We sell large toys through food shops and want a big floor toy for children from five years up.
The product is a battery toy tank on a wired handset, with a turret and a spring cannon that the child works by hand.

1. Volume: 100,000 a year.
2. From the handset it drives forward, stops and reverses. It need not steer.
3. At least 0.12 m/s on a level floor. It climbs and comes down a 15 degree ramp. Indoor use, with 10 mm of clearance under the belly for rugs.
4. Holding the tracks while it drives must not damage it.
5. Supply 6 V and 5.4 W from ordinary shop cells, with 2 hours of play from one set. The cells are reached only with a tool.
6. At least 1.8 m of free cord. The handset's body is at most 100 mm wide and 75 mm thick.
7. The tank fits a carton of 720 x 430 x 350 mm with its gun ahead. Tank, handset and cells weigh at most 4.5 kg.
8. The turret turns full circle and the gun lifts from level to at least 30 degrees. Both stay where they are set.
9. The cannon can be cocked and fired at any elevation with at most 10 N at the hand. At full elevation it throws its shell at least 1 m, with less than 0.08 J.
10. The shell must not fit inside the small-parts cylinder of ISO 8124-1.
11. Stowage for at least ten spare shells, which looks finished when empty.
12. It takes our two crew figures: a gunner on one peg for a 9 mm hole, and a driver on two pegs for 8 mm holes 12 mm apart.
13. It survives a child's lean of 100 N on the turret and 50 N on the outer edge over a track, and 25 N when a shell is pressed into its stowage.

The designer's answer:

**What the ramp and the leaning child ask**

I expect a tank of about 3.1 kg, plus 0.1 kg of shells and figures: 31.4 N. On 15 degrees that pulls back with 31.4 x sin 15 = 8.1 N, before any friction in the running gear. The other hard cases are a child who leans on the turret and one who holds the tracks.

**One motor, since it need not steer**

Two motors would add steering that nobody asked for, and would share the same 5.4 W. One brushed 6 V motor therefore turns one cross shaft with both drive wheels on it.

A worm would make a short gearbox, but at about 40 % efficiency the same ratio leaves 4.5 mN m x 147 x 0.4 = 0.26 N m. That is 8 N at the tracks, nothing over the slope itself. Four spur stages (14:56, 16:48, 12:42, 12:42) give 147:1 at about 70 %, or 0.46 N m. I count on 0.45 N m, which is 13.7 N at the track's 32.8 mm radius and leaves 5.6 N for friction.

I reckon with 6,000 of the motor's 7,500 rpm. The shaft then makes 41 rpm, and at 206 mm a turn the tank does 0.14 m/s.

The gears are moulded acetal. Their modules grow from 0.5 to 1 as the torque grows. The three between motor and output run on 2.8 mm steel pins in a stamped channel of 1 mm galvanised steel, and each pin ties the two cheeks together.

**Held tracks**

The output gear is not fixed to its shaft. A spring, 6.8 N/mm pressed in by 5 mm, holds it with 34 N on twelve 45 degree face teeth of a nylon sleeve. Without friction these would carry 34 N x 10.1 mm = 0.34 N m. With a friction coefficient of 0.3 they start to climb at about 0.64 N m. I estimate slip at 0.7 to 0.9 N m. At 0.9 N m the last gear's teeth see 43 N on 5.6 mm of width, about 26 MPa, under half of acetal's yield of about 60 MPa. The slip torque depends on friction, so it must be measured.

**Tracks without 136 links**

Linked tracks would need 68 moulded links a side, and a pin for each. I use an endless loop of hard rubber, about 95 Shore A, with hollow shoes and 1.1 mm straps. The straps' 25 mm² carry the slipping clutch's 27 N at 1.1 MPa, even if one track takes it all. The idler's seats move 8 mm in 1 mm steps to set the slack. The drive wheel's rim is 0.7 mm lower than a road wheel's, because flat shoes lie round it as a polygon and must match its eleven teeth.

Road wheels are polystyrene cups on 5 mm steel tubes that pass through both hull walls.

**Cells in the handset**

Cells in the tank would add 380 g to the climb and need four cores in the cord. With cells and changeover switch both in the handset, two cores do. The switch's centre position is the stop.

Two hours at 0.9 A take 1.8 Ah. An AA zinc-carbon cell holds about 1 Ah, so I take four D cells of 5 Ah. Four abreast would be 137 mm wide. Two rows of two give a handset 87 mm wide and under 70 mm thick.

A resettable fuse between the rows holds 0.9 A and trips at 1.8 A. The battery door has two tabs and a captive screw. The cord is tied behind its hole at each end, and a keyed plug joins it to the motor's leads.

**A turret to lean on**

The turret stands on the deck with a round foot of 62 mm radius. A ring screwed on from below keeps it there, and six felt pads on the ring drag on the deck. A central pivot would put the whole lean into one boss.

Two cross beams, 27 mm deep at the middle, and an eight-sided collar stiffen the deck. If one beam took all 100 N at mid-span, the moment would be 100 x 236 / 4 = 5.9 N m. Over about 240 mm³ (the web and a 30 mm strip of deck) that is 25 MPa, about the yield of high-impact polystyrene. The other beam and the collar share the load, but a test must show how much. A lean on the bustle's rear edge, 145 mm behind the turret's centre, is worse: it levers 100 x 215 / 140 = 154 N onto the rear beam, or 38 MPa if nothing shares it. The beams therefore need thicker webs before release.

**Cocking at any elevation**

A knob on the breech would move with the gun and need a large opening. Instead a steel rod in the turret's side swings a die-cast lever through 20 degrees. The lever's horn pushes the striker's bar close beside the trunnions, where full elevation draws it back by only about 4 mm.

The firing spring gives 0.167 N/mm and is cocked over 24 mm, from 1.6 to 5.6 N: 0.087 J. At the hand, 5.6 N x 78/198 = 2.2 N. With friction and the return spring I estimate 3 to 6 N. A 4 g shell should leave at about 3.5 m/s, with 0.025 J.

The shell is a soft polyethylene cup, 20 x 58 mm. It drops through the roof into the cocked breech, with the gun at 14 degrees or lower.

**Racks that turn over**

Each fender has a rack with six pockets on one face and six half drums on the other. Empty, it is turned to show the drums. O-rings in its bearings hold it.

**Moulded in colour**

At 100,000 a year the hull, wheels and covers are injection moulded in green or black high-impact polystyrene, mostly 1.6 mm thick, with draft. Steep walls lean, and most notches open to an edge, so few slides are needed. All 52 tapping screws are 2.9 mm, in two lengths.

**Order of assembly and service**

- Side panels and rollers go on the hull.
- The gearbox is built on the bench and screwed in. The drive shaft is then pushed through it.
- Axles, wheels and caps follow, then the tracks.
- The fenders drop into notches, and the tail plate goes on.
- Gun and turret are built up and clamped to the deck, which is screwed on from below.
- The handset is wired on the bench. Its plug and the nose plate come last, so lifting the nose plate reaches the plug.

**Check against the brief**

1. Volume: met, by moulding and stamping.
2. Forward, stop, reverse: met.
3. Speed: 0.14 m/s by calculation, to be tested as the cells run down. Clearance: met, 14 mm. Ramp: to be tested, with 13.7 N against 8.1 N plus friction on the way up, and for whether the track keeps its teeth on the way down.
4. Held tracks: to be tested, with the clutch and the motor's heat, since at the 1.4 to 1.8 A of a slipping clutch the fuse need not open.
5. 6 V, 5.4 W: met. Two hours: to be tested, since zinc-carbon cells lose capacity at 0.9 A. Tool: met.
6. Cord: met, about 2 m. Handset: met, its body is 87 mm wide and under 70 mm thick.
7. Size: met, 652 x 388 x 317 mm. Mass: met. I first allowed 3.25 kg; the pieces add up to about 3.7 kg.
8. Elevation: met, 0 to 35 degrees. Full circle: met with the racks turned over or tilted, but missed with shells upright in a rack, which the cocking rod would strike; the racks must get a stop short of upright. Holding: to be tested.
9. Cocking and trigger, each estimated at up to 6 N: to be tested. Range: about 1.5 m by calculation, to be tested. Energy: 0.025 J estimated, to be tested.
10. Small parts: met, 58 mm against the cylinder's 57.1 mm. The mould must hold that length.
11. Stowage: met, twelve pockets.
12. Figures: met, with one 9 mm hole and two 8 mm holes 12 mm apart.
13. Turret: not shown for a lean on the bustle; to be tested with the thicker webs. Fender: 50 N acts 66 mm outside the hull's wall, 3.3 N m; to be tested. Rack: the spine alone would see 13 MPa when level; to be tested in its tilted position.

Weak spots that stay open: a lasting load above about 40 N on a fender, less than the 50 N asked, may make the nose plate creep, so it has to be stiffened round its fender screws. A hard push down on the muzzle may dent the gun shield's lower corners, which need a broader stop.

**A cannon that throws more than its shell**

The bore is plain, so it would throw pencils, marbles and stones too, and a heavy one could take most of the 0.087 J. I don't accept that in a child's hands, so a safe cannon is missed: before release it must be changed so that it drives only its own shell. A fixed core that only the hollow shell slips over would keep other things out, but the shell could then no longer drop in through the roof. The shapes of shell and striker, and the way to load them, have still to be worked out together, within the 10 N at the hand. The model still has the plain bore, without this change.

design.py (build123d, millimetres) builds the pieces and their assembly, and ends with product, the parts list, where each made piece names the folder of its shop programs. Its other words: bodies: what moves as one, the first standing still; joins: how the copies of a body hold; joints: a tree, each at 0 in the pose drawn; stops: copies that meet at the end of a range; couples: gears, screws, belts and cables; followers: pushed along until they touch; rolls: how it runs on the floor; springs: their two ends; cables: drawn only; order: each copy with the way it comes from, and how far; show: about six seconds of the product at work; along: threaded on before the wire is fixed; beside: lies by the product; yearly: how many are made in a year; spec: the ratings, loads, sizes and flows of such a product; drives: what moves each axis. Part 1 of 4:

FILE: design.py
"""Wired battery toy tank: one motor drives both tracks, the turret and the spring cannon are worked by hand."""

import math
from functools import cache

from build123d import *

# x forward, y to the tank's left, z up; the origin is on the floor under the middle road wheel.

# Mouldings and their screws
WALL = 1.6
DRAFT = 1
FINE_DRAFT = 0.6  # deep walls, ribs and hubs
PIN_DRAFT = 0.55  # long bores
SHUT_OFF = 3.5  # the sides of notches, where steel shuts on steel
RIB = 1.2
PILOT = 2.3  # for ISO 7049 ST2.9 tapping screws
SCREW_HOLE = 3.6
BOSS_D = 6
WELL_D, WELL_WALL = 8, 1.3  # room for a screw's head at the top of its well
NEST_D, NEST_H = BOSS_D + 1.5, 2.5  # a cup that locates a boss on its seat
SCREW_D, LONG_SCREW, SHORT_SCREW = 2.9, 9.5, 6.5
WASHER_D, WASHER_T = 9, 0.8  # ISO 7093 M3
PRESS, GLUE_GAP = 0.06, 0.06
O_RING, O_RING_GAP = 2, 1.65  # squeezed for friction
PLAY = 0.3
LEAD_IN = 0.4

# Running gear
WHEEL_PITCH = 94
ROAD_XS = [k * WHEEL_PITCH for k in range(-2, 3)]
ROLLER_XS = [x + WHEEL_PITCH / 2 for x in ROAD_XS[:-1]]
TREAD_R, TRACK_T = 32, 5
ROAD_Z = TREAD_R + TRACK_T
END_X, END_Z = 260, 84
AXLES = [(x, ROAD_Z) for x in ROAD_XS] + [(-END_X, END_Z)]
ROLLER_R = 25
ROLLER_Z = END_Z + TREAD_R - ROLLER_R
TRACK_Y, TRACK_W = 156, 56
WHEEL_HALF, WHEEL_BACK, RIM_R, RIDGE_R = 26, -14, 31.5, 35
WEB_Z, SPOKE_Z, SPOKES = 12, 17.5, 7
HUB_R, HUB_RING_R, CAP_D = 4.4, 13.5, 22
CAP_Z, CAP_GRIP, CAP_SKIRT = 16, 7, 5  # where the hub cap's socket begins, its depth, and where its skirt begins
AXLE_D, AXLE_WALL = 5, 0.6
AXLE_L = 2 * (TRACK_Y + CAP_Z + CAP_GRIP)
KNURL_DEPTH = 0.1  # its crests rise by as much at most
AXLE_BORE = AXLE_D + 2 * KNURL_DEPTH + 0.2  # passes over the knurl
SHAFT_AF, SHAFT_SEAT, HEX_PLAY = 4.5, CAP_GRIP + 1, 0.12  # the drive shaft is hexagon bar
SPROCKET_TEETH, TOOTH_R, SERRATIONS = 11, 36.4, 40
SPROCKET_RELIEF = 0.7  # the drive wheel's rim is that much lower, so that flat shoes lie round it at just under the track's pitch
HINGE_R = 32.8  # the line on which the track bends
TRACK_PITCHES, SHOE_L = 68, 13.6
STRAPS = [(4.2, 10), (18.5, 24)]  # across the track, from its middle
STRAP_T, SHOE_WALL, SHOE_RIB, POCKET_DRAFT, RIDGE_GROOVE = 1.1, 1, 1.5, 3, 4
SHOE_IN, SHOE_OUT = TREAD_R - HINGE_R, TREAD_R + TRACK_T - HINGE_R  # a shoe's faces, from that line
PULLEYS = [(END_X, END_Z), (ROAD_XS[-1], ROAD_Z), (ROAD_XS[0], ROAD_Z), (-END_X, END_Z)]
TRACK_RUNS = [Vector(*b) - Vector(*a) for a, b in zip(PULLEYS, PULLEYS[1:] + PULLEYS[:1])]
TRACK_PITCH = (sum(run.length for run in TRACK_RUNS) + 2 * math.pi * HINGE_R) / TRACK_PITCHES
FIRST_SHOE = -END_X % TRACK_PITCH  # past the top of the drive wheel, with one shoe in the middle of the top run and one in the middle of the bottom run
SPROCKET_TURN = math.degrees((FIRST_SHOE - TRACK_PITCH / 2) / HINGE_R)
SPACER_Y = TRACK_Y - WHEEL_HALF - PLAY
SEAT_Y, SEAT_T, SEAT_W, SEAT_L, SEAT_TRAVEL = 124, 2.4, 12, 53, 8  # the idler's seat sets the track's slack
SEAT_SCREW_X, SEAT_TEETH = SEAT_L - END_X, 1

# Lower hull
HULL_Y, FLOOR_Z, RIM_Z = 119, 14, 140
BELLY = [(-304, 125), (-290, 58, 8), (-238, 58, 4), (-226, FLOOR_Z, 34), (224, FLOOR_Z, 34), (236, 58, 4), (281, 58, 6), (296, 125), (298, 170),
         (-306, 170)]
TOP_PLATES = [(-305, 50), (-302, 100), (-252, 106), (-197, 160), (146, 157), (250, 135), (263, 113), (270, 90), (294, 90), (296.5, 50)]
DECK_SCREWS = [(x, s * 103, RIM_Z) for x in (-165, -23, 70) for s in (1, -1)]
NOSE_SCREWS = [(x, s * y, z) for x, y, z in ((165, 103, RIM_Z), (271, 95, 80)) for s in (1, -1)]
TAIL_SCREWS = [(x, s * y, z) for x, y, z in ((-214, 20, 132), (-278, 102, 90)) for s in (1, -1)]
HULL_SCREWS = DECK_SCREWS + NOSE_SCREWS + TAIL_SCREWS
FLOOR_RIB_XS = (-120, -47, 47, 141)
BRACKET_XS = [screw[0] + s * 8.5 for screw in (DECK_SCREWS[0], NOSE_SCREWS[0]) for s in (-1, 1)]  # the fenders' brackets flank their end screws
BRACKET_SLOT_Z, BRACKET_FOOT_Z = 122, 112
SOCKET_POST, SOCKET_EAR, SOCKET_EAR_T = (243, 37, 88), 10, 1  # carries the motor's socket
SUNK_Z0, SUNK_Z1 = 26, 62  # the flank is sunk between these heights
PANEL_T, PANEL_TOP, PANEL_PEGS = 1.3, 108, [(-118, 102), (118, 102)]
STUD_ROOT, STUD_END = 7, 27  # the roller's journal, out from the hull's side

# Gearbox of 147:1, each stage as (module, pinion's teeth, wheel's teeth) from the motor on
STAGES = [(0.5, 14, 56), (0.6, 16, 48), (0.8, 12, 42), (1, 12, 42)]
SHIFT, BACKLASH = 0.4, 0.16  # in modules
GEAR_WEB, GATE_POCKET_W, GATE_POCKET_H = 2, 1.8, 0.6  # the gate's stub lies sunk in the hub's end, clear of the cheek
GEAR_XS = [END_X - sum(m * (a + b) / 2 for m, a, b in STAGES[k:]) for k in range(5)]
HUB_ENDS = (-15.7, 15.7)  # y of the compound gears' hubs, between the cheeks
GEAR_FACES = [(14, 8), (13, 9, 3), (8, 4, -3.5), (2.5, -2.5, -10.5), (-4.9, -10.5)]  # y of the faces on each shaft
FRAME_Y, FRAME_T, FRAME_Z = 16, 1, 46
FRAME_X0, FRAME_X1 = 164, 214
FRAME_CHEEK = [(FRAME_X1, 58, 3), (232, 73, 3), (269, 73, 3), (269, 95, 3), (200, 99, 3), (FRAME_X0, 99, 4)]
FRAME_SCREW_XS, FRAME_SCREW_Y, FRAME_PEG_Y, FRAME_PEG_SLOT = (171, 202), -9, 8, 1  # the screws stand clear of the gears
GEAR_PIN_D, GEAR_PIN_L, GEAR_PIN_HEAD, GEAR_PIN_HEAD_H = 2.8, 36.5, 5, 1.2
CLIP_D, CLIP_OUTSIDE, CLIP_T = 2.3, 6, 0.6  # DIN 6799
CLIP_GROOVE = [2 * (FRAME_Y + FRAME_T) + beyond for beyond in (0.15, 0.2 + CLIP_T)]
BUSH_D, BUSH_L, BUSH_FLANGE_D, BUSH_FLANGE = 7.6, 9, 11, 1.2
JOURNAL_D, SLEEVE_HALF, GEARBOX_BUSH_D, GEARBOX_BUSH_FLANGE_D = 9.8, 18.2, 12.4, 15
KEYHOLE_W = JOURNAL_D + 0.6
CLUTCH_HALF, CLUTCH_FACE = 12, -10.6  # from the sleeve's flange to its clip, and the face that its teeth stand on
CLUTCH_ROOT = CLUTCH_FACE + 1.3  # the flange thickens toward the sleeve, so that the spring doesn't dish it
CLUTCH_TEETH, CLUTCH_TOOTH_H, CLUTCH_R0, CLUTCH_R1 = 12, 1, 8.5, 12
CLUTCH_CLIP_D, CLUTCH_CLIP_OUTSIDE, CLUTCH_CLIP_T, SHIM_T = 8, 16, 1, 0.5  # DIN 6799, DIN 988
CLUTCH_SPRING = dict(wire=1.4, outer=13.8, active_coils=3, free_length=20.4, fitted_length=CLUTCH_HALF - CLUTCH_CLIP_T - SHIM_T - GEAR_FACES[-1][0])
MOTOR_D, MOTOR_L, MOTOR_SHAFT_D, MOTOR_SHAFT_L = 27.7, 33, 2.3, 10
MOTOR_BOSS_D, MOTOR_SCREW_R, MOTOR_SCREW_D, MOTOR_TAG_R, MOTOR_TAG_L = 10, 8, 2.5, 9, 4
LOCK_WASHER_T = 0.5  # DIN 137

# Fenders
FENDER_Z, FENDER_IN, FENDER_OUT, SKIRT_LEAN, SKIRT_BEAD_Y = 148, 122, 188.5, 0.04, 194
FENDER_TOP = [(-350, 51), (-301, 124, 22), (-237, FENDER_Z, 20), (243, FENDER_Z, 20), (297, 125, 18), (337, 51)]
SKIRT_EDGE = [(-360, 86), (-220, 78, 5), (-204, 99, 26), (-100, 105), (0, 106), (100, 105), (201, 99, 26), (217, 79, 5), (350, 93)]
INNER_EDGE = [(-360, 86), (-280, 81), (-272, 96), (-222, 96), (-202, RIM_Z), (186, RIM_Z), (206, 96), (272, 96), (280, 85), (350, 93)]
BAND_W, BAND_H, PANEL_H = 7.5, 1.2, 0.9
FLANGE_X0, FLANGE_X1, FLANGE_Y = -195, 180, 96
RIVET_PITCH, RIVET_D = 18.6, 5
SKIRT_PITCH = 22.75  # every fourth place has a rib, the others a flute
MESH_BOX, MESH_BOX_Z = (-208, -125, 131, 181), 161
TOOL_BOX, TOOL_BOX_Z = (107, 181, 131, 179), 160
LAMP_X, LAMP_Z, LAMP_R, LENS_D, LENS_PEG = -290, 145, 13.5, 17, 4
RACK_X, RACK_Y, RACK_Z = -9, 158.5, 143
RACK_L, RACK_W, RACK_GAP, RACK_PIN_D = 222, 41, 4.3, 4
RACK_SPINE, RACK_SPINE_Z, RACK_LIP_H = (14.9, 17.3), (-12.5, 5), 4.5
BEARING_X, BEARING_L, BEARING_D, BEARING_BORE = 118.2, 9, 10.4, RACK_PIN_D + 2 * O_RING_GAP  # from the rack's middle
BEARING_EAR, BEARING_EAR_T, RACK_JOURNAL_L, RACK_RING_AT = (5.4, 9.2), 2.4, 2.6, 4.6
RACK_BEARINGS = {s: [Pos(RACK_X + u * BEARING_X, s * RACK_Y, RACK_Z) * Rot(0, 0, 90 - 90 * u) for u in (-1, 1)] for s in (-1, 1)}
BEARING_EARS = {s: [place * Pos(BEARING_EAR[0], v * BEARING_EAR[1]) for place in places for v in (-1, 1)] for s, places in RACK_BEARINGS.items()}
BRACKET = [(FLANGE_Y + 1, RIM_Z + 1), (108, BRACKET_FOOT_Z), (HULL_Y - 2.7, BRACKET_FOOT_Z), (HULL_Y - 1.9, BRACKET_SLOT_Z + PLAY),
           (HULL_Y + 0.25, BRACKET_SLOT_Z + PLAY), (HULL_Y + 0.6, BRACKET_FOOT_Z), (126, BRACKET_FOOT_Z), (127, 124), (165, 159), (135, 159),
           (132.3, 156), (132.2, 146), (FENDER_IN + 0.8, 146), (FENDER_IN + 0.8, RIM_Z + 1)]
POCKETS, POCKET_PITCH, POCKET_R, POCKET_L = 6, 35, 11.8, 29
RACK_OPEN = 42

# Deck, nose and tail
DECK_X0, DECK_X1, DECK_Y, DECK_Z = -196, 145, 120.5, 162
FLANGE_Z = RIM_Z + WALL
DECK_END_Z = 153
BEAM_REACH, BEAM_T, BEAM_Z, COLLAR_Z = 70, 1.5, 134, 147  # two cross beams and a collar carry the turret
DECK_RIVET_D, DECK_RIVET_PITCH, DECK_RIVET_Y = 6.5, 32.4, 114.5
REAR_GRILLE = (-179, -113, 80, 108)
DRUM_X, DRUM_R, DRUM_Y0, DRUM_Y1 = 122, 16.5, 52, 108
PLATE_Y = 120.3
HATCH_X, HATCH_R, HATCH_Z, HATCH_FLOOR = 200, 26, 154, 139
CORD_HOLE = (225, 34)
WINCH_X, WINCH_Z, WINCH_R, WINCH_Y = 275, 98, 18, 31
TOW_X, TOW_Z, TOW_T = 313, 76, 3
TAIL_RIB_PITCH, TAIL_RIB_Z, TAIL_LIP_Z = 42, 114, 93
VENT, VENT_Z = (-227, -204, 33, 98), 155

# Turret: half outlines at its foot and roof (x, y, corner radius), in the tank's frame
TURRET_X, TURRET_Z0, TURRET_Z1 = -25, 177, 264
TURRET_FOOT = [(103, 63, 6), (33, 105, 12), (-99, 83, 18), (-117, 29, 90)]
TURRET_ROOF = [(66, 56, 6), (21, 83, 12), (-84, 65.5, 14), (-98, 23.5, 60)]
BUSTLE_Z = 255
BUSTLE_FOOT = [(-82, 84.4, 4), (-202, 48.4, 10), (-212, 18.4, 40)]
BUSTLE_ROOF = [(-82, 55.4, 4), (-168, 29.6, 8), (-174, 11.6, 24)]
TURRET_EDGE = [(-240, 203), (-106, 185), (-105, TURRET_Z0), (130, TURRET_Z0)]
ROOF_Z, ROOF_BAND, TURRET_RIVET_D = 262, 9, 5.6
ROD_SLOT_X0, ROD_SLOT_X1, ROD_SLOT_Z = -61, 87, 187
PORT_Y, PORT_Z = 40.6, 256.8  # the gun's opening
CUPOLA_X, CUPOLA_R, CUPOLA_RIM_Z, DISC_Z = -33, 32, 277, 275
CUPOLA_DISC_R = CUPOLA_R - WALL - 0.6
TROUGH_X0, TROUGH_X1, TROUGH_Y, TROUGH_Z, CHUTE_Z = 1, 62, 12.5, 274, 243
AERIAL_X, AERIAL_Z = -156, 274
TURRET_FLOOR_Z, TURRET_RIM_Z = 173, 180.5
FLOOR_UNDERSIDE = [(-230, 205), (-108, TURRET_FLOOR_Z), (130, TURRET_FLOOR_Z)]
FLOOR_RIM = [(-230, 203), (-114, 188), (-108, TURRET_RIM_Z), (130, TURRET_RIM_Z)]
TURRET_SCREWS = [(-2, 72, 248), (-2, -72, 248), (-128, 0, 240)]
FOOT_R, RING_HOLE_R, RING_SCREW_R = 62, 56, 48
RING_R, RING_LIP = FOOT_R + 4, 7
RING_SCREW_ANGLES = (60, 180, 300)
FELT_D, FELT_T, FELT_SQUEEZE, FELT_R = 8, 2, 0.5, 61
FELT_ANGLES = range(0, 360, 60)  # about 0.6 N m of friction for the turret
RING_Z = DECK_Z - WALL - FELT_T + FELT_SQUEEZE
BREECH_WELL = [(-45, 14), (-45, -17), (-27, -35), (11, -35), (21, -25), (26, -17), (26, 14)]

# Gun, about its trunnions, x along the bore
TRUNNION_X, TRUNNION_Z, ELEVATION, TOP_ELEVATION = 70, 222, 14, 35
SLEEVE_X0, SLEEVE_Y, MANTLET_R = -14, 40, 29
SHIELD_X, SHIELD_Y, SHIELD_Z = 27, 45.5, 31
MANTLET_X, MANTLET_Y = 38, 42
MUZZLE_X, STUB_R0, STUB_R1, STUB_RINGS = 130, 21.5, 17, 9
BORE, BREECH_X = 21, -120
BREECH_Y = BORE / 2 + WALL
LOADING_PORT, HOPPER_Z = (-77, -15), 19
GUN_PINS = [(-21, -15), (BREECH_X + 5, 15), (110, 13.6)]
TRUNNION_D, CRADLE_T = 6, 2.6
CRADLE_Y = SLEEVE_Y + O_RING_GAP
STRIKER_NOSE, STRIKER_SHOULDER, STRIKER_TAIL, STRIKER_W = -53, -58, -90, 20.2
STROKE = STRIKER_TAIL - BREECH_X
LUG_X, LUG_L, LUG_Z0, LUG_Z1 = -68, 5, 3.5, 7.5
PUSH_BAR, PUSH_BAR_END = (-21, -16.4, 2, 8), 14.7  # its section (y, z) at the lug; it ends beside the trunnions
BAR_GUIDE, BAR_GUIDE_Y = (-18.5, SLEEVE_X0 + 1, 2.5, 7.7), -20.7  # the bar runs under this hook (x, z) and inside its lip
BAR_WINDOW, HORN_NOTCH, RIGHT_RAILS_X = (-7.5, -13.5, 17), (24, -23.5), 26
BUFFER_L, BUFFER_W, BUFFER_T, BUFFER_GIVE = 7, 5, 4, 4
SEAR_X, SEAR_Y, SEAR_Z0, SEAR_Z1 = -54, -16.5, -10, -2
SEAR_PIN_Z, GROOVED_PIN_D, GROOVED_PIN_L = SEAR_Z0 - 2.2, 2, 12  # ISO 8745
HOOK_X, TAIL_X0, TAIL_X1, TAIL_Y, SEAR_TAIL_T = STRIKER_SHOULDER - 24, -31, -22, -27.5, 2.5
FIRING_SPRING = dict(wire=0.9, outer=15, active_coils=14, free_length=70, fitted_length=STRIKER_SHOULDER - WALL - BREECH_X)
SEAR_SPRING = dict(wire=0.4, outer=4.6, active_coils=8, free_length=19.5, fitted_length=-TAIL_Y - BREECH_Y)
SEAR_SPRING_AT, SEAR_PEG_L = (-25.5, -6), 9
SHELL_D, SHELL_L = 20, 58  # too long for the small-parts cylinder of ISO 8124-1
ROD_X, ROD_Z, ROD_D, ROD_WALL, ROD_Y0, ROD_Y1 = 71, 183.5, 5, 1, -56, -138
TRAY_Z, CRADLE_HEEL = TURRET_FLOOR_Z + WALL, 62
LEVER_PIVOT, LEVER_TURN, LEVER_BACK, LEVER_T, LEVER_DRAFT, CAST_FILLET = (ROD_X, 60), 20, 52, 3.5, 3, 1
LEVER_PIN_D, LEVER_SHOULDER_Z, LEVER_PEG_D = 6, 206, 5
HORN, HORN_D, HORN_TOP = (87.5, -17.8), 4, 238
ROD_SOCKET_Y, ROD_SOCKET_D = -68, 4.9
LEVER_PLAN = [(78, 66.5, 6), (78, 53.5, 6), (61, 53.5, 2), (61, 37.5, 6), (95, -17.5, 7), (82, -39.5, 6), (CRADLE_HEEL - 0.05, -39.5, 2),
              (CRADLE_HEEL - 0.05, -54, 2), (78, -54, 2), (78, -70, 2), (LEVER_BACK, -70, 12), (LEVER_BACK, -29.5, 8), (75.5, -29.5, 2), (81.5, -18, 2),
              (LEVER_BACK - 1, 34, 6), (LEVER_BACK - 1, 66.5, 12)]  # round the backs of the two cradles
RETURN_PEGS, RETURN_PEG_D, RETURN_PEG_TOP, RETURN_Z = [(62, 26), (92, 20)], 3, 188, 181.6
RETURN_SPRING = dict(wire=0.4, outer=4.6, active_coils=34, free_length=20, fitted_length=round(math.dist(*RETURN_PEGS) - RETURN_PEG_D - 0.5, 1))
TRIGGER_X0, TRIGGER_X1, TRIGGER_Y, TRIGGER_Z, TRIGGER_D, TRIGGER_TURN = 11, 43, -51, 252, 3, 7
SEAR_BITE = 1.5  # the tail swings out by so much, until it meets the trigger's leg
TRIGGER_LEG_Y = TAIL_Y - SEAR_TAIL_T - SEAR_BITE - TRIGGER_D / 2
PADDLE_Y0, PADDLE_Y1, PADDLE_Z = -100, -125, 216
PADDLE_TOP = PADDLE_Z + 3.2
TRIGGER_WIRE = [(TRIGGER_X0, PADDLE_Y1 + 4, PADDLE_Z), (TRIGGER_X0, -80, PADDLE_Z), (TRIGGER_X0, TRIGGER_Y, TRIGGER_Z),
                (TRIGGER_X1, TRIGGER_Y, TRIGGER_Z), (TRIGGER_X1, TRIGGER_LEG_Y, TRIGGER_Z), (TRIGGER_X1, TRIGGER_LEG_Y, 202)]
TRIGGER_BEND_R, STOP_Y = 6, -88
TRIGGER_SCREW = ((TRIGGER_X0 + TRIGGER_X1) / 2, TRIGGER_Y - 4.8, TRIGGER_Z - TRIGGER_D / 2 - 0.2)
POST_Y, POST_TOP, SWIVEL_X, SWIVEL_D = 8, 303, 7.5, 4
POST_FOOT = (-25, -5)
POST_FRONT = [(POST_FOOT[1], DISC_Z), (2, 296), (15, 298)]
BARREL_Y, BARREL_Z, BARREL_D, RECEIVER_X = 6, 5, 4.4, 30.5  # about the swivel
RECEIVER, RECEIVER_H, BARREL_ROOT = (-18, RECEIVER_X, -12.5, 12.5), 9.5, RECEIVER_X - 12

# Handset, about the middle of its underside
HANDSET_AT, HANDSET_YAW = (-63, -245), 7
HANDSET_X, HANDSET_Y = 94, 43
HANDSET_TOP = [(-110, 53), (0, 45, 150), (110, 57)]
EAR_X, MOUTH_X = -34, 45
CORD_BOX, CORD_BOX_Z, CORD_Y = (-116, -81, -26, 26), 17, 12
CORD_EXIT = (CORD_BOX[1] - 4, CORD_Y)
HANDSET_SCREWS = [(-72, 29, 34), (-72, -29, 34), (84, 0, 7)]
SWITCH_X, SWITCH_Z, SWITCH_STEP = -76, 33.5, 30
SWITCH_D, SWITCH_L, SWITCH_BUSH_D, SWITCH_SHAFT_D, SWITCH_SHAFT_L, SWITCH_FLAT, SWITCH_KEY = 25, 12, 10, 6, 28, 4.5, 9
SWITCH_POLE_R, SWITCH_LUG_L = 4, 5
KNOB_X, KNOB_D, KNOB_L, KNOB_POINTER, KNOB_GRIP = -91.6, 29, 17, 21.5, 7
CELL_D, CELL_L, CELL_ROOM = 34, 61, 34.4  # IEC R20 (D), 34.2 x 61.5 at most
CELL_X, CELL_Y, CELL_Z = 12, 17.6, 20.5
CONTACT_T, CONTACT_W, CONTACT_R, CONTACT_Z, CONTACT_HOLE_D = 0.35, 11, 1, 7.5, 3.2
CONTACT_FOOT, CONTACT_HOLE, CONTACT_LEAF, CONTACT_TIP, CONTACT_LEAN, CONTACT_FLARE = 13.5, 9.1, 12, 3.5, 8, 35
CONTACT_REACH = CONTACT_R + CONTACT_T + CONTACT_LEAF * math.sin(math.radians(CONTACT_LEAN))
CONTACT_PLACES = [Pos(CELL_X + s * (CELL_L + CONTACT_REACH), y, CONTACT_Z) * Rot(0, 0, 90 + 90 * s) for s in (-1, 1) for y in (-CELL_Y, CELL_Y)]
CONTACT_SCREWS = [place * Pos(-CONTACT_HOLE, 0, CONTACT_T) for place in CONTACT_PLACES]
SOCKET_X0, SOCKET_X1, SOCKET_Z, SOCKET_R, SOCKET_SPIGOT, WHIP_D = 95, 132, 10, 6.6, 10.4, 4
WHIP_GRIP, WHIP_BARB, WHIP_FLAT = 8, 5, 1.2
WHIP = [(SOCKET_X1 - WHIP_GRIP - 0.1, 0), (SOCKET_X1 + 8, 0), (192, -48), (258, -78), (324, -63)]
FUSE_X = 78
BAY_HALF, BAY_Y, BAY_Z, BAY_R, BAY_WALL = CELL_L + 0.8, 35.4, 37.9, 16, 1.3  # the cells' closed bay; its end walls stop them
PIP_H, LEAF_SLOT = 1.5, CONTACT_W + 0.8
DOOR = (CELL_X - BAY_HALF - 1.6, CELL_X + BAY_HALF + 1.6, -BAY_Y - 1.5, BAY_Y + 1.5)
DOOR_TAB_L, DOOR_SCREW_X, DOOR_CUP_D, DOOR_SEAT_Z = 3.5, DOOR[0] - 6.2, 9.4, 2.6
DOOR_SCREW_D, DOOR_SCREW_L, INSERT_L, KEEPER_T = 3, 8, 4, 0.5
INSERT_Z = DOOR_SEAT_Z + DOOR_SCREW_L
SWITCH_LUGS = {"left pole": (0, SWITCH_POLE_R), "right pole": (0, -SWITCH_POLE_R), "left ahead": (6, 8), "left back": (-6, 8),
               "right ahead": (-6, -8), "right back": (6, -8)}

# The twin cord's way: through the handset, along the floor with its hank, and under the track's nose up to the glacis
CORE_D, TIE_W = 1.5, 2.5
CORD_IN_HANDSET = [(-55, 0, 20), (-58, 8, 19), (-68, 17, 22), (-78, 18, 28), (-84, 13, 27), (*CORD_EXIT, 21), (*CORD_EXIT, 14), (-88, CORD_Y, 6),
                   (-98, CORD_Y, 2.2), (-117, CORD_Y, 2), (-125, 4, 2), (-123, -14, 2)]
CORD_ON_FLOOR = [(-176, -289, 2), (-158, -304, 2), (-130, -307, 2), (-95, -299, 2), (-55, -294, 2), (-27, -299, 2), (-9, -319, 2), (-16, -329, 2),
                 (-28, -323, 5), (-41, -327, 2), (-34, -313, 2),
                 (-22, -317, 8), (-22, -298, 8), (-5, -287, 2), (33, -283, 2), (69, -279, 2), (84, -305, 8), (102, -331, 3), (105, -352, 2),
                 (88, -352, 2), (77, -325, 12), (80, -273, 5),
                 (100, -246, 16), (114, -266, 16), (92, -332, 16), (81, -359, 2), (65, -366, 2), (55, -338, 2), (63, -300, 6), (84, -281, 18),
                 (114, -275, 20), (140, -258, 17), (112, -309, 20),
                 (81, -342, 10), (64, -358, 6), (65, -334, 20), (99, -277, 26), (126, -229, 44), (145, -214, 52), (160, -229, 44), (152, -261, 24),
                 (116, -296, 26), (87, -322, 24),
                 (82, -306, 28), (114, -265, 22), (171, -219, 8), (219, -180, 4), (262, -112, 2), (296, -10, 2), (308, 44, 14)]
CORD_IN_TANK = [(306, 58, 60), (299, 58, 91), (278, 57, 104), (264, 54, 122), (251, 47, 140), (234, 38, 149), (226, 34, 146), (*CORD_HOLE, 139),
                (*CORD_HOLE, 130), (214, 40, 114), (190, 52, 116), (186, 66, 120), (210, 68, 122), (236, 53, 118)]  # slack to lift the nose plate

ON_FOOT = (Align.CENTER, Align.CENTER, Align.MIN)


# ---------------------------------------------------------------- sketches and features that recur

def outline(points, inset=0):
    """A closed outline; a third number rounds that corner."""
    if sum(a[0] * b[1] - a[1] * b[0] for a, b in zip(points, [*points[1:], points[0]])) < 0:
        points = points[::-1]
    with BuildSketch() as sketch:
        Polygon(*[p[:2] for p in points], align=None)
        for x, y, radius in (p for p in points if len(p) == 3):
            fillet(sketch.vertices().sort_by_distance((x, y, 0))[0], radius)
        if inset:
            offset(amount=-inset, kind=Kind.INTERSECTION)
    return sketch.sketch


def both_sides(half):
    """An outline from its left half."""
    return [*half, *[(x, -y, *rest) for x, y, *rest in reversed(half)]]


def under(line, to=-60):
    """All that lies between a line and the level `to`."""
    return outline([*line, (line[-1][0], to), (line[0][0], to)])


def height(line, x):
    """A line's height and slope (degrees) at x."""
    a, b = next((a, b) for a, b in zip(line, line[1:]) if a[0] <= x <= b[0])
    slope = (b[1] - a[1]) / (b[0] - a[0])
    return a[1] + slope * (x - a[0]), math.degrees(math.atan(slope))


def on_slope(line, x, y, lift=0):
    z, slope = height(line, x)
    return Pos(x, y, z + lift) * Rot(0, -slope, 0)


def raised(sketch, start, end, draft=0, plane=Plane.XY):
    """A sketch extruded from one level to another, narrowing on its way by the draft."""
    with BuildPart() as feature:
        with BuildSketch(plane.offset(start)):
            add(sketch)
        extrude(amount=end - start, taper=draft)
    return feature.part


def across(sketch, y0, y1, draft=0):
    """A side view (x, z) extruded along y."""
    return raised(sketch, -y0, -y1, draft, Plane.XZ)


def lengthwise(sketch, x0, x1, draft=0):
    """An end view (y, z) extruded along x."""
    return raised(sketch, x0, x1, draft, Plane.YZ)


def oblong(x0, x1, y0, y1, radius=0):
    return outline([(x, y, radius)[:3 if radius else 2] for x, y in ((x0, y0), (x1, y0), (x1, y1), (x0, y1))])


def pad(x0, x1, y0, y1, z0, z1, draft=0, radius=0):
    return raised(oblong(x0, x1, y0, y1, radius), z0, z1, draft)


def shrunk(box, by):
    return box[0] + by, box[1] - by, box[2] + by, box[3] - by


def turned(points, axis=Axis.Z):
    """A section (radius, z) revolved about z, or (x, radius) about x."""
    with BuildPart() as feature:
        with BuildSketch(Plane.XZ):
            add(outline(points))
        revolve(axis=axis)
    return feature.part


def post(d, root, tip, draft=0, at=(0, 0)):
    """A round post along z, d across at its tip and thicker toward its root."""
    grown = abs(tip - root) * math.tan(math.radians(draft))
    return Pos(*at) * turned([(0, root), (d / 2 + grown, root), (d / 2, tip), (0, tip)])


def hole(d, mouth, bottom, at=(0, 0), draft=0):
    """A hole along z, d across at its bottom, with a lead-in at its mouth."""
    way, r = math.copysign(LEAD_IN, bottom - mouth), d / 2 + abs(bottom - mouth) * math.tan(math.radians(draft))
    return Pos(*at) * turned([(0, mouth), (r + LEAD_IN, mouth), (r, mouth + way), (d / 2, bottom), (0, bottom)])


def bore(d, low, waist, high):
    """A long bore made by two tapered pins that meet at its waist."""
    return [hole(d, end, waist, draft=PIN_DRAFT) for end in (low, high)]


def hexagon(across_flats):
    with BuildSketch() as sketch:
        RegularPolygon(across_flats / 2, 6, major_radius=False)
    return sketch.sketch


def hex_bore(low, waist, high):
    """Slides on the drive shaft: two tapered pins that meet at its waist, and a lead-in at each mouth."""
    r = SHAFT_AF / 2
    return [part for end in (low, high) for part in (
        raised(hexagon(SHAFT_AF + HEX_PLAY), waist, end, -PIN_DRAFT),
        turned([(0, end), (r + 2 * LEAD_IN, end), (r, end + math.copysign(2 * LEAD_IN, waist - end)), (0, end + math.copysign(2 * LEAD_IN, waist - end))]))]


def peg_y(d, x, z, root, tip, draft=0):
    return Pos(x, 0, z) * Rot(-90, 0, 0) * post(d, root, tip, draft)


def peg_x(d, y, z, root, tip, draft=0):
    return Pos(0, y, z) * Rot(0, 90, 0) * post(d, root, tip, draft)


def arch(half, foot, centre, middle=0, draft=2):
    """A round-topped outline whose legs spread for draft."""
    lean = math.radians(draft)
    x, y = half * math.cos(lean), centre + half * math.sin(lean)
    spread = x + (y - foot) * math.tan(lean)
    with BuildSketch() as sketch:
        with BuildLine():
            ThreePointArc((middle - x, y), (middle, centre + half), (middle + x, y))
            Polyline((middle + x, y), (middle + spread, foot), (middle - spread, foot), (middle - x, y))
        make_face()
    return sketch.sketch


@cache
def rivet(d):
    """A moulded rivet's head, set a little into the face z = 0."""
    with BuildPart() as head:
        with BuildSketch(Plane.XZ):
            with BuildLine():
                RadiusArc((0, 0.36 * d), (0.51 * d, -0.3), 0.53 * d)
                Polyline((0.51 * d, -0.3), (0, -0.3), (0, 0.36 * d))
            make_face()
        revolve(axis=Axis.Z)
    return head.part


def rivets(d, places):
    return [(place if isinstance(place, Location) else Pos(*place)) * rivet(d) for place in places]


def spaced(a, b, count):
    """Even steps from a to b, numbers or points."""
    if isinstance(a, tuple):
        return list(zip(*(spaced(u, v, count) for u, v in zip(a, b))))
    return [a + (b - a) * k / (count - 1) for k in range(count)]


def mesh(x0, x1, y0, y1, z, pitch=(6, 4)):
    """The diamond pattern of a wire screen."""
    u, v = (0.43 * step for step in pitch)
    stud = Solid.make_loft([Wire.make_polygon([(u, 0, -0.1), (0, v, -0.1), (-u, 0, -0.1), (0, -v, -0.1)]), Vertex(0, 0, 0.6)], ruled=True)
    nx, ny = int((x1 - x0) / pitch[0] - 0.1), int((y1 - y0) / pitch[1] - 0.1)
    return [Pos((x0 + x1) / 2, (y0 + y1) / 2, z) * place * stud for less in (0, 1)
            for place in GridLocations(*pitch, nx - less, ny - less).local_locations]


def frame_rivets(box, z, along, over):
    x0, x1, y0, y1 = box
    return rivets(2.4, [(x, y, z) for x in spaced(x0, x1, along) for y in (y0, y1)] + [(x, y, z) for x in (x0, x1)
                                                                                       for y in spaced(y0, y1, over)[1:-1]])


def well(x, y, top, foot, inside=False):
    """A hollow cone that brings a screw up from the underside, or the room in it."""
    return post(WELL_D, foot, top - WALL, DRAFT, (x, y)) if inside else post(WELL_D + 2 * WELL_WALL, foot, top, DRAFT, (x, y))


def nest(x, y, z):
    """A cup on a boss's seat, with a lead-in, which holds the cover in place until its screw is in."""
    r = NEST_D / 2
    return Pos(x, y, z) * turned([(r, -0.5), (r + 1.4, -0.5), (r + 1.3, NEST_H), (r + 0.5, NEST_H), (r + 0.05, NEST_H - 1), (r, 0)])


def tube(outer, inner, length):
    with BuildPart() as ring:
        Cylinder(outer / 2, length, align=ON_FOOT)
        Hole(inner / 2)
    return ring.part


def coil(spring):
    return tube(spring["outer"], spring["outer"] - 2 * spring["wire"], spring["fitted_length"])


# ---------------------------------------------------------------- lower hull and running gear


def hull_room():
    side = HULL_Y - 1.4
    lean = (RIM_Z + 20 - FLOOR_Z) * math.tan(math.radians(FINE_DRAFT))
    with BuildPart() as room:
        add(across(outline(BELLY, WALL), -HULL_Y, HULL_Y))
        add(lengthwise(outline([(side + 0.2, RIM_Z + 20), (side + 0.2 - lean, FLOOR_Z), (lean - side - 0.2, FLOOR_Z), (-side - 0.2, RIM_Z + 20)]),
                       -320, 320), mode=Mode.INTERSECT)
    return room.part


def hull_rim():
    """Side view of what lies under the fenders' flanges and the nose and tail plates."""
    with BuildSketch() as rim:
        add(outline([(-303, -60), *TOP_PLATES[1:-1], (295, -60)], WALL + 0.1))
        add(oblong(-320, 320, -60, RIM_Z), mode=Mode.INTERSECT)
    return rim.sketch


def hull_side_holes():
    return [*[(AXLE_BORE, x, ROAD_Z) for x in ROAD_XS], (BUSH_D + 0.25, END_X, END_Z), (PILOT, SEAT_SCREW_X, END_Z),
            *[(4.2, x, z) for x, z in PANEL_PEGS]]


def bracket_slots():
    """Notches in the hull's rim, into which the fenders' brackets drop."""
    half, spread = 1.2, (RIM_Z + 1 - BRACKET_SLOT_Z) * math.tan(math.radians(SHUT_OFF))
    notch = outline([(-half, BRACKET_SLOT_Z), (half, BRACKET_SLOT_Z), (half + spread, RIM_Z + 1), (-half - spread, RIM_Z + 1)])
    return [Pos(x, 0) * across(notch, s * (HULL_Y - 3), s * (HULL_Y + 1)) for x in BRACKET_XS for s in (1, -1)]


def gearbox_seat():
    """Two ribs with a boss and a peg each, and two ribs that keep the gearbox's bushes in."""
    half, keeper = FRAME_Y - FRAME_T, FRAME_Y + FRAME_T + BUSH_FLANGE + PLAY
    return [*[part for x in FRAME_SCREW_XS for part in (pad(x - 0.9, x + 0.9, -half - 0.4, half + 0.4, FLOOR_Z, FRAME_Z, FINE_DRAFT),
                                                        post(BOSS_D + 0.5, FLOOR_Z, FRAME_Z, FINE_DRAFT, (x, FRAME_SCREW_Y)),
                                                        Pos(x, FRAME_PEG_Y) * turned([(0, FLOOR_Z), (2.1, FLOOR_Z), (SCREW_HOLE / 2 - 0.08, FRAME_Z),
                                                                                      (SCREW_HOLE / 2 - 0.1, FRAME_Z + 2), (1.1, FRAME_Z + 3),
                                                                                      (0, FRAME_Z + 3)]))],
            *[pad(END_X - 1, END_X + 1, *sorted((s * (keeper - 0.2), s * (keeper + 10))), BELLY[6][1], END_Z - 4, FINE_DRAFT) for s in (1, -1)]]


def flank_relief(side):
    """The flank follows the draft of the inside below the suspension panel's seat; the thick chine under it leads the melt."""
    y = lambda z: side * (HULL_Y - (RIM_Z - z) * math.tan(math.radians(FINE_DRAFT)))
    out = side * (HULL_Y + 1)
    return lengthwise(outline([(y(SUNK_Z0), SUNK_Z0), (out, SUNK_Z0), (out, SUNK_Z1), (y(SUNK_Z1), SUNK_Z1)]), -320, 320)


def idler_slot(width):
    with BuildSketch() as slot:
        with Locations((-END_X, END_Z)):
            SlotCenterToCenter(SEAT_TRAVEL, width)
    return slot.sketch


def seat_teeth(count, high):
    """Two rows of teeth beside the seat's screw, standing on z = 0."""
    xs = [(k - (count - 1) / 2) * SEAT_TEETH for k in range(count)]
    return [across(outline([(x - high, -0.1), (x + high, -0.1), (x + high, 0), (x, high), (x - high, 0)]), s * (3.5 - high),
                   s * (SEAT_W / 2 - 0.4 + high)) for x in xs for s in (1, -1)]


def make_lower_hull():
    """A tub with spacers for the wheels."""
    root = HULL_Y - 1.3
    with BuildPart() as seat_boss:
        add([post(BOSS_D + 0.5, root - SEAT_Y, 0, DRAFT), pad(-1.8, 1.8, -SEAT_W / 2 - 0.2, SEAT_W / 2 + 0.2, root - SEAT_Y, 0, DRAFT),
             *seat_teeth(3, 0.4)])
    with BuildPart() as inside:
        add(hull_room())
        add([well(*screw, FLOOR_Z) for screw in HULL_SCREWS], mode=Mode.SUBTRACT)
        add([pad(x - 0.7, x + 0.7, -HULL_Y, HULL_Y, FLOOR_Z, FLOOR_Z + 8, FINE_DRAFT) for x in FLOOR_RIB_XS], mode=Mode.SUBTRACT)
        add([*gearbox_seat(), post(BOSS_D + 0.5, BELLY[6][1], SOCKET_POST[2], FINE_DRAFT, SOCKET_POST[:2])], mode=Mode.SUBTRACT)
    with BuildPart() as hull:
        add(across(outline(BELLY), -HULL_Y, HULL_Y))
        add(across(hull_rim(), -HULL_Y, HULL_Y), mode=Mode.INTERSECT)
        add([inside.part, flank_relief(1), flank_relief(-1)], mode=Mode.SUBTRACT)
        add([well(*screw, FLOOR_Z, inside=True) for screw in HULL_SCREWS], mode=Mode.SUBTRACT)
        add([post(SCREW_HOLE, z - 3, z, at=(x, y)) for x, y, z in HULL_SCREWS], mode=Mode.SUBTRACT)
        add([*[hole(PILOT, FRAME_Z, FLOOR_Z + 8, (x, FRAME_SCREW_Y)) for x in FRAME_SCREW_XS],
             hole(PILOT, SOCKET_POST[2], BELLY[6][1] + 6, SOCKET_POST[:2]), *bracket_slots()], mode=Mode.SUBTRACT)
        add([nest(x, y, z) for x, y, z in HULL_SCREWS if z != RIM_Z])
        for s in (1, -1):
            add([peg_y(8.6, x, ROAD_Z, s * root, s * SPACER_Y, DRAFT) for x in ROAD_XS])  # the wheels run against these
            add(peg_y(BUSH_FLANGE_D, END_X, END_Z, s * root, s * (SPACER_Y - BUSH_FLANGE), DRAFT))
            add([across(idler_slot(8.8), s * root, s * SEAT_Y, DRAFT), Pos(SEAT_SCREW_X, s * SEAT_Y, END_Z) * Rot(-90 * s, 0, 0) * seat_boss.part])
            add(across(idler_slot(AXLE_BORE + 0.2), s * SEAT_Y, s * (HULL_Y - 4), FINE_DRAFT), mode=Mode.SUBTRACT)
            add([Pos(x, 0, z) * Rot(-90, 0, 0) * hole(d, s * (SPACER_Y if x != END_X else SPACER_Y - BUSH_FLANGE), s * (HULL_Y - 4))
                 for d, x, z in hull_side_holes()], mode=Mode.SUBTRACT)
    return hull.part


def make_idler_seat():
    """Carries one end of the idler's axle. Its teeth lock it on the hull in steps of 1 mm when its screw is drawn up"""
    with BuildPart() as seat:
        add(pad(-SEAT_W / 2, SEAT_L + SEAT_TRAVEL / 2 + 5, -SEAT_W / 2, SEAT_W / 2, 0, SEAT_T, radius=4))
        add(post(8.6, SEAT_T, SPACER_Y - SEAT_Y, DRAFT))
        add([hole(AXLE_BORE, SPACER_Y - SEAT_Y, 0), *[Pos(SEAT_L, 0) * tooth for tooth in seat_teeth(SEAT_TRAVEL + 3, 0.46)]], mode=Mode.SUBTRACT)
        with BuildSketch():
            with Locations((SEAT_L, 0)):
                SlotCenterToCenter(SEAT_TRAVEL, SCREW_HOLE)
        extrude(amount=SEAT_T, mode=Mode.SUBTRACT)
    return seat.part


def panel_relief(less):
    """Stowage boxes and dampers of the suspension panel, or with `less` the hollows behind them."""
    damper_z, damper_r, damper_half = 74, 7.5, 17
    with BuildPart() as damper:
        add(lengthwise(arch(damper_r - less, 0, 5), less - damper_half, damper_half - less))
        add(across(outline([(less - damper_half, 0), (damper_half - less, 0), (damper_half - less - 0.5, 13 - less, 6 - less),
                            (less - damper_half + 0.5, 13 - less, 6 - less)]), -10, 10), mode=Mode.INTERSECT)
    return [pad(*shrunk((x - 16, x + 16, 48, 62), less), 0, 15 - less, 3, 2.5 - less)
            for x in ROLLER_XS] + [Pos(x, damper_z) * damper.part for x in ROAD_XS[1:-1]]


def make_suspension_panel():
    """Lies on the hull's side with its back, z = 0; y is the height above the floor."""
    lower = [p for x in ROLLER_XS for p in ((x - 29, 64), (x - 13, 30), (x + 13, 30), (x + 29, 64))]
    with BuildPart() as panel:
        add(raised(outline([*lower, (lower[-1][0], PANEL_TOP, 6), (lower[0][0], PANEL_TOP, 6)]), 0, PANEL_T))
        add(panel_relief(0))
        with Locations(*[(x, 0) for x in ROLLER_XS]):
            add([pad(u - 1, u + 1, 48.9, 61.1, 14, 15.6) for u in (-7, 7)])  # straps
            add(pad(-14, 14, 56, 57, 14, 15.4))  # edge of the lid
            add(lengthwise(arch(2.8, 0.5, 1.6, 38), -10, 10, 0))  # spring housing
            add([lengthwise(arch(3.4, 0.5, 1.6, 38), u - 0.8, u + 0.8) for u in (-7, 7)])
        with Locations(*[(x, ROLLER_Z) for x in ROLLER_XS]):
            add(post(10, 0, STUD_ROOT, 2))
            add(post(6.6, STUD_ROOT, STUD_END, FINE_DRAFT))
            add(turned([(0, 0), (3.6, 0), (3.3, STUD_ROOT - 1.6), (1.9, STUD_ROOT - 1.6), (1.7, STUD_END - 11), (0, STUD_END - 11)]),
                mode=Mode.SUBTRACT)
            add(hole(PILOT, STUD_END, STUD_END - LONG_SCREW), mode=Mode.SUBTRACT)
        add(panel_relief(PANEL_T), mode=Mode.SUBTRACT)
        add([post(3.8, 0.5, -2.4, DRAFT, at) for at in PANEL_PEGS])
    return panel.part


def make_return_roller():
    """Carries the top run of the track on a stud of the panel. Its hub is"""
    z0, z1, web = STUD_ROOT + PLAY, STUD_END + 3, STUD_END - 4
    with BuildPart() as roller:
        add(turned([(ROLLER_R, z0), (ROLLER_R - 0.3, z1), (ROLLER_R - 1.4, z1), (ROLLER_R - 1.5, web + 1.2), (5.3, web + 1.2),
                    (5.2, STUD_END - PLAY), (3.45, STUD_END - PLAY),
                    (3.65, z0), (4.9, z0), (5.1, web), (ROLLER_R - 1.4, web), (ROLLER_R - 1.15, z0)]))
        with PolarLocations(0, 6):
            add(pad(5, ROLLER_R - 1.2, -0.7, 0.7, web + 1, STUD_END - 0.5))
    return roller.part


def wheel_centre(rim_inside, holes):
    """Web, spokes, hub and the ring round the hub cap."""
    gusset = (across(outline([(HUB_R - 1, WEB_Z + 0.5), (HUB_RING_R + 2, WEB_Z + 0.5), (HUB_R - 1, -2)]), -1, 1)
              & pad(0, 20, -0.62, 0.62, WEB_Z + 0.5, -2, FINE_DRAFT))
    with BuildPart() as centre:
        add(post(2 * rim_inside + 1, WEB_Z, WEB_Z + 1.5))
        add(turned([(HUB_RING_R - WALL, WEB_Z), (HUB_RING_R + 0.2, WEB_Z), (HUB_RING_R - 0.1, WHEEL_HALF - 1),
                    (HUB_RING_R - WALL + 0.3, WHEEL_HALF - 1)]))
        add(turned([(0, -WHEEL_HALF), (HUB_R - 0.2, -WHEEL_HALF), (HUB_R + 0.2, WEB_Z), (HUB_R, CAP_Z - PLAY), (0, CAP_Z - PLAY)]))
        with PolarLocations(0, SPOKES, start_angle=90):
            add(raised(outline(both_sides([(HUB_RING_R - 1, 2.6), (rim_inside + 0.7, 5.5)])), WEB_Z + 1, SPOKE_Z, 3))
            add(raised(outline(both_sides([(HUB_RING_R + 1, 1.4), (rim_inside - 1, 3.6)])), WEB_Z, SPOKE_Z - 1.5, 3), mode=Mode.SUBTRACT)
        with PolarLocations(0, SPOKES, start_angle=90 + 180 / SPOKES):  # gussets behind the web
            add(gusset)
        add(holes, mode=Mode.SUBTRACT)
    return centre.part


def rim_room(r):
    return turned([(0, WHEEL_BACK), (r + 0.4, WHEEL_BACK), (r, WEB_Z), (r, WEB_Z + 1.5), (r + 0.3, WHEEL_HALF), (0, WHEEL_HALF)])

def make_road_wheel():
    """A spoked cup whose ridge runs in the track."""
    inside = RIM_R - 1.3
    with BuildPart() as wheel:
        add(turned([(0, WHEEL_BACK), (RIM_R + 0.1, WHEEL_BACK), (TREAD_R, -1.1), (RIDGE_R, -0.7), (RIDGE_R, 0.7), (TREAD_R, 1.1),
                    (RIM_R, WHEEL_HALF), (0, WHEEL_HALF)]))
        add(rim_room(inside), mode=Mode.SUBTRACT)
        add(wheel_centre(inside, bore(AXLE_BORE, -WHEEL_HALF, 0, CAP_Z - PLAY)))
    return wheel.part


def make_drive_wheel():
    """The road wheel's cup with a serrated rim and teeth, keyed by the shaft's hexagon."""
    rim, tread = RIM_R - SPROCKET_RELIEF, TREAD_R - SPROCKET_RELIEF
    inside, step = rim - 2.2, 360 / SERRATIONS
    with BuildPart() as wheel:
        for z, r in ((WHEEL_BACK, rim + 0.1), (0, tread - 0.05), (WHEEL_HALF, rim)):
            with BuildSketch(Plane.XY.offset(z)):
                Polygon(*[Vector(r - dip, 0).rotate(Axis.Z, (k + f) * step) for k in range(SERRATIONS) for f, dip in ((0, 0), (0.4, 0), (0.7, 0.8))],
                        align=None)
        loft(ruled=True)
        with PolarLocations(0, SPROCKET_TEETH, start_angle=90):  # they enter the track's middle windows
            add(raised(outline(both_sides([(rim - 1, 2.1), (HINGE_R + 0.6, 2.1), (TOOTH_R, 0.9)])), -3, 3))
        add(rim_room(inside), mode=Mode.SUBTRACT)
        add(wheel_centre(inside, hex_bore(-WHEEL_HALF, 0, CAP_Z - PLAY)))
    return wheel.part


def make_hub_cap():
    """A bright star that keeps the wheel on. Its socket is"""
    r, face = CAP_D / 2, CAP_GRIP + 1.3
    with BuildPart() as cap:
        add(turned([(0, 0), (4.1, 0), (4.2, CAP_GRIP), (r - 1.3, CAP_GRIP), (r - 1.2, CAP_SKIRT), (r, CAP_SKIRT), (r - 0.2, face + 1.7, 0.6),
                    (r - 1.8, face + 1.7, 0.5), (r - 2.6, face), (0, face)]))
        star = [Vector(r - 2.2 if k % 2 == 0 else 3.4, 0, face - 0.05).rotate(Axis.Z, 90 + 36 * k) for k in range(10)]
        add(Solid.make_loft([Wire.make_polygon(star), Vertex(0, 0, face + 2.6)], ruled=True))
        add(turned([(0, face), (2.6, face), (2.3, face + 2.7, 1), (0, face + 2.7)]))
        add(hole(AXLE_D - PRESS, 0, CAP_GRIP), mode=Mode.SUBTRACT)
    return cap.part


def make_axle():
    """A drawn tube, knurled at both ends for the hub caps"""
    with BuildPart() as axle:
        Cylinder(AXLE_D / 2, AXLE_L)
        chamfer(axle.edges().filter_by(GeomType.CIRCLE), LEAD_IN)
        Hole(AXLE_D / 2 - AXLE_WALL)
    return axle.part


def make_drive_shaft():
    """Hexagon bar, pushed through the finished gearbox. At each end its corners are turned to the axles' size and knurled for a hub cap"""
    r, end, seat = AXLE_D / 2, AXLE_L / 2, AXLE_L / 2 - SHAFT_SEAT
    with BuildPart() as shaft:
        add(raised(hexagon(SHAFT_AF), -end, end))
        add(turned(both_sides([(0, end), (r - LEAD_IN, end), (r, end - LEAD_IN), (r, seat), (r + 1, seat)])), mode=Mode.INTERSECT)
    return shaft.part


def track_places():
    """Each shoe's place on the loop (x along it, y outward), from the top of the drive wheel forward."""
    places, heading, s = [], 0, FIRST_SHOE
    for centre, run, relief in zip(PULLEYS, TRACK_RUNS, (SPROCKET_RELIEF, 0, 0, 0)):
        wrap = (heading - math.degrees(math.atan2(run.Y, run.X))) % 360
        arc = math.radians(wrap) * HINGE_R
        while s < arc + run.length:
            seat = Pos(0, HINGE_R - relief) if s < arc else Pos(s - arc, HINGE_R)
            places.append(Pos(*centre) * Rot(0, 0, heading - math.degrees(min(s, arc) / HINGE_R)) * seat)
            s += TRACK_PITCH
        heading, s = heading - wrap, s - arc - run.length
    return places


def track_shoe():
    """x along the track, y outward, z across. Two ribs in line with the inner straps take the pull, and the wheels' ridges run in the groove."""
    half, edge, rib, wall = SHOE_L / 2, TRACK_W / 2 - SHOE_WALL, (sum(STRAPS[0]) - SHOE_RIB) / 2, SHOE_WALL
    with BuildPart() as shoe:
        add(pad(-half, half, SHOE_IN, SHOE_OUT, -TRACK_W / 2, TRACK_W / 2))
        add([across(oblong(end - half, half - end, a, b), SHOE_IN, SHOE_OUT - wall, POCKET_DRAFT)
             for end, a, b in ((wall, -edge, -rib - SHOE_RIB), (1.6, -rib, rib), (wall, rib + SHOE_RIB, edge))], mode=Mode.SUBTRACT)
        add(across(oblong(-SHOE_L, SHOE_L, -RIDGE_GROOVE / 2, RIDGE_GROOVE / 2), SHOE_IN, RIDGE_R + PLAY - HINGE_R, 10), mode=Mode.SUBTRACT)
    return shoe.part


def make_track():
    """Hollow shoes joined by thin straps; it is slipped over the wheels, and drawn taut by the idler."""
    places, shoe, reach, straps = track_places(), track_shoe(), SHOE_L / 2, []
    for a, b in zip(places, places[1:] + places[:1]):
        ends = [(a, reach, -STRAP_T / 2), (b, -reach, -STRAP_T / 2), (b, -reach, STRAP_T / 2), (a, reach, STRAP_T / 2)]
        section = Face(Wire.make_polygon([(place * Pos(u, v)).position for place, u, v in ends]))
        straps += [Solid.extrude(Pos(0, 0, s * z0) * section, (0, 0, s * (z1 - z0))) for z0, z1 in STRAPS for s in (1, -1)]
    with BuildPart() as track:
        add([*[place * shoe for place in places], *straps])
    return track.part


# ---------------------------------------------------------------- gearbox, its gears with z along the tank's y

def gear_outline(module, teeth, pinion):
    """Involute teeth of 20 degrees. A pinion has a tooth on +x, a wheel a gap."""
    shift, pressure = SHIFT if pinion else -SHIFT, math.radians(20)
    pitch = module * teeth / 2
    base, root, tip = pitch * math.cos(pressure), pitch + module * (shift - 1.3), pitch + module * (shift + (0.85 if pinion else 1))
    half = (math.pi / 2 + 2 * shift * math.tan(pressure) - BACKLASH / 2) / teeth + math.tan(pressure) - pressure
    roll = lambda r: math.acos(min(base / r, 1))
    flank = [(r, math.degrees(half - math.tan(roll(r)) + roll(r))) for r in spaced(max(base, root), tip, 5)]
    at = lambda r, angle: Vector(r, 0).rotate(Axis.Z, angle)
    with BuildLine() as tooth:
        for side in (-1, 1):
            Spline(*[at(r, side * a) for r, a in flank])
            if root < base:
                Line(at(root, side * flank[0][1]), at(base, side * flank[0][1]))
        Line(at(tip, -flank[-1][1]), at(tip, flank[-1][1]))
        Line(at(root, flank[0][1]), at(root, 360 / teeth - flank[0][1]))
    with BuildSketch() as wheel:
        make_face([edge.rotate(Axis.Z, (k + 0.5 * (not pinion)) * 360 / teeth) for k in range(teeth) for edge in tooth.edges()])
    return wheel.sketch


def make_motor_pinion():
    module, teeth, _ = STAGES[0]
    with BuildPart() as pinion:
        add(raised(gear_outline(module, teeth, True), *GEAR_FACES[0][::-1]))
        add(post(MOTOR_SHAFT_D - 0.04, *GEAR_FACES[0]), mode=Mode.SUBTRACT)
    return pinion.part


def compound_gear(k):
    (module, _, teeth), (next_module, next_teeth, _), (top, middle, bottom) = STAGES[k - 1], STAGES[k], GEAR_FACES[k]
    low, high = HUB_ENDS
    with BuildPart() as gear:
        add(raised(gear_outline(module, teeth, False), middle, top))
        add(post(module * (teeth - 8), top, middle + GEAR_WEB, 2), mode=Mode.SUBTRACT)
        add(raised(gear_outline(next_module, next_teeth, True), bottom, middle))
        add([post(5.8, middle, high, FINE_DRAFT), post(5.8, bottom, low, FINE_DRAFT)])
        add(bore(GEAR_PIN_D + 0.15, low, middle, high), mode=Mode.SUBTRACT)
        add(pad(0, 4, -GATE_POCKET_W / 2, GATE_POCKET_W / 2, high, high - GATE_POCKET_H, 5), mode=Mode.SUBTRACT)
    return gear.part


def make_first_gear():
    return compound_gear(1)


def make_second_gear():
    return compound_gear(2)


def make_third_gear():
    return compound_gear(3)


def clutch_teeth(fuller=0):
    """Face teeth with flanks of 45 degrees, standing on the clutch's face."""
    foot, tip = 1.5 * CLUTCH_TOOTH_H + fuller, 0.5 * CLUTCH_TOOTH_H
    section = outline([(-foot, CLUTCH_FACE), (foot, CLUTCH_FACE), (tip, CLUTCH_FACE + CLUTCH_TOOTH_H + fuller), (-tip, CLUTCH_FACE + CLUTCH_TOOTH_H + fuller)])
    tooth = lengthwise(section, CLUTCH_R0 - 5 * fuller, CLUTCH_R1 - 0.2 + 5 * fuller)
    return [Rot(0, 0, 360 * k / CLUTCH_TEETH) * tooth for k in range(CLUTCH_TEETH)]


def clutch_groove():
    return Pos(0, 0, CLUTCH_HALF - CLUTCH_CLIP_T - 0.05) * tube(JOURNAL_D + 2, CLUTCH_CLIP_D, CLUTCH_CLIP_T + 0.05)


def make_clutch_sleeve():
    """Runs in the gearbox's two bushes and turns the shaft. Output gear, spring, shim and clip are stacked on it"""
    with BuildPart() as sleeve:
        add([post(JOURNAL_D, -CLUTCH_HALF, end, PIN_DRAFT) for end in (-SLEEVE_HALF, SLEEVE_HALF)])
        chamfer([sleeve.edges().sort_by(Axis.Z)[k] for k in (0, -1)], LEAD_IN)
        add(turned([(0, -CLUTCH_HALF), (CLUTCH_R1, -CLUTCH_HALF), (CLUTCH_R1, CLUTCH_FACE), (CLUTCH_R0 - 0.1, CLUTCH_FACE), (CLUTCH_R0 - 1.5, CLUTCH_ROOT),
                    (0, CLUTCH_ROOT)]))
        add(clutch_teeth())
        add([clutch_groove(), *hex_bore(-SLEEVE_HALF, 0, SLEEVE_HALF)], mode=Mode.SUBTRACT)
    return sleeve.part


def make_output_gear():
    """Slip clutch: a spring of 34 N holds its twelve notches on the sleeve's teeth, and they ride out at 0.7 to 0.9 N m"""
    module, _, teeth = STAGES[-1]
    top, bottom = GEAR_FACES[-1]
    with BuildPart() as gear:
        add(raised(gear_outline(module, teeth, False), bottom, top))
        add(post(module * (teeth - 7), bottom, top - GEAR_WEB, 2), mode=Mode.SUBTRACT)
        add(post(JOURNAL_D + 3.6, top - 1, CLUTCH_ROOT + PLAY, DRAFT))
        add(turned([(CLUTCH_R0 + 0.2, top - 1), (CLUTCH_R1, top - 1), (CLUTCH_R1 - 0.2, CLUTCH_FACE), (CLUTCH_R0 + 0.4, CLUTCH_FACE)]))
        add([Rot(0, 0, SPROCKET_TURN) * notch for notch in clutch_teeth(0.1)], mode=Mode.SUBTRACT)
        add(hole(JOURNAL_D + 0.8, top, CLUTCH_ROOT + PLAY), mode=Mode.SUBTRACT)
    return gear.part


def frame_holes(side):
    """(d, x, z) in the left (1, the motor's) or right (-1) cheek."""
    motor = [(MOTOR_BOSS_D + 0.08, GEAR_XS[0], END_Z)] if side > 0 else []
    screws = [(MOTOR_SCREW_D + 0.3 if side > 0 else 6.5, GEAR_XS[0], END_Z + s * MOTOR_SCREW_R) for s in (1, -1)]
    return [*motor, *screws, *[(GEAR_PIN_D + 0.1, x, END_Z) for x in GEAR_XS[1:4]], (GEARBOX_BUSH_D + 0.1, END_X, END_Z)]
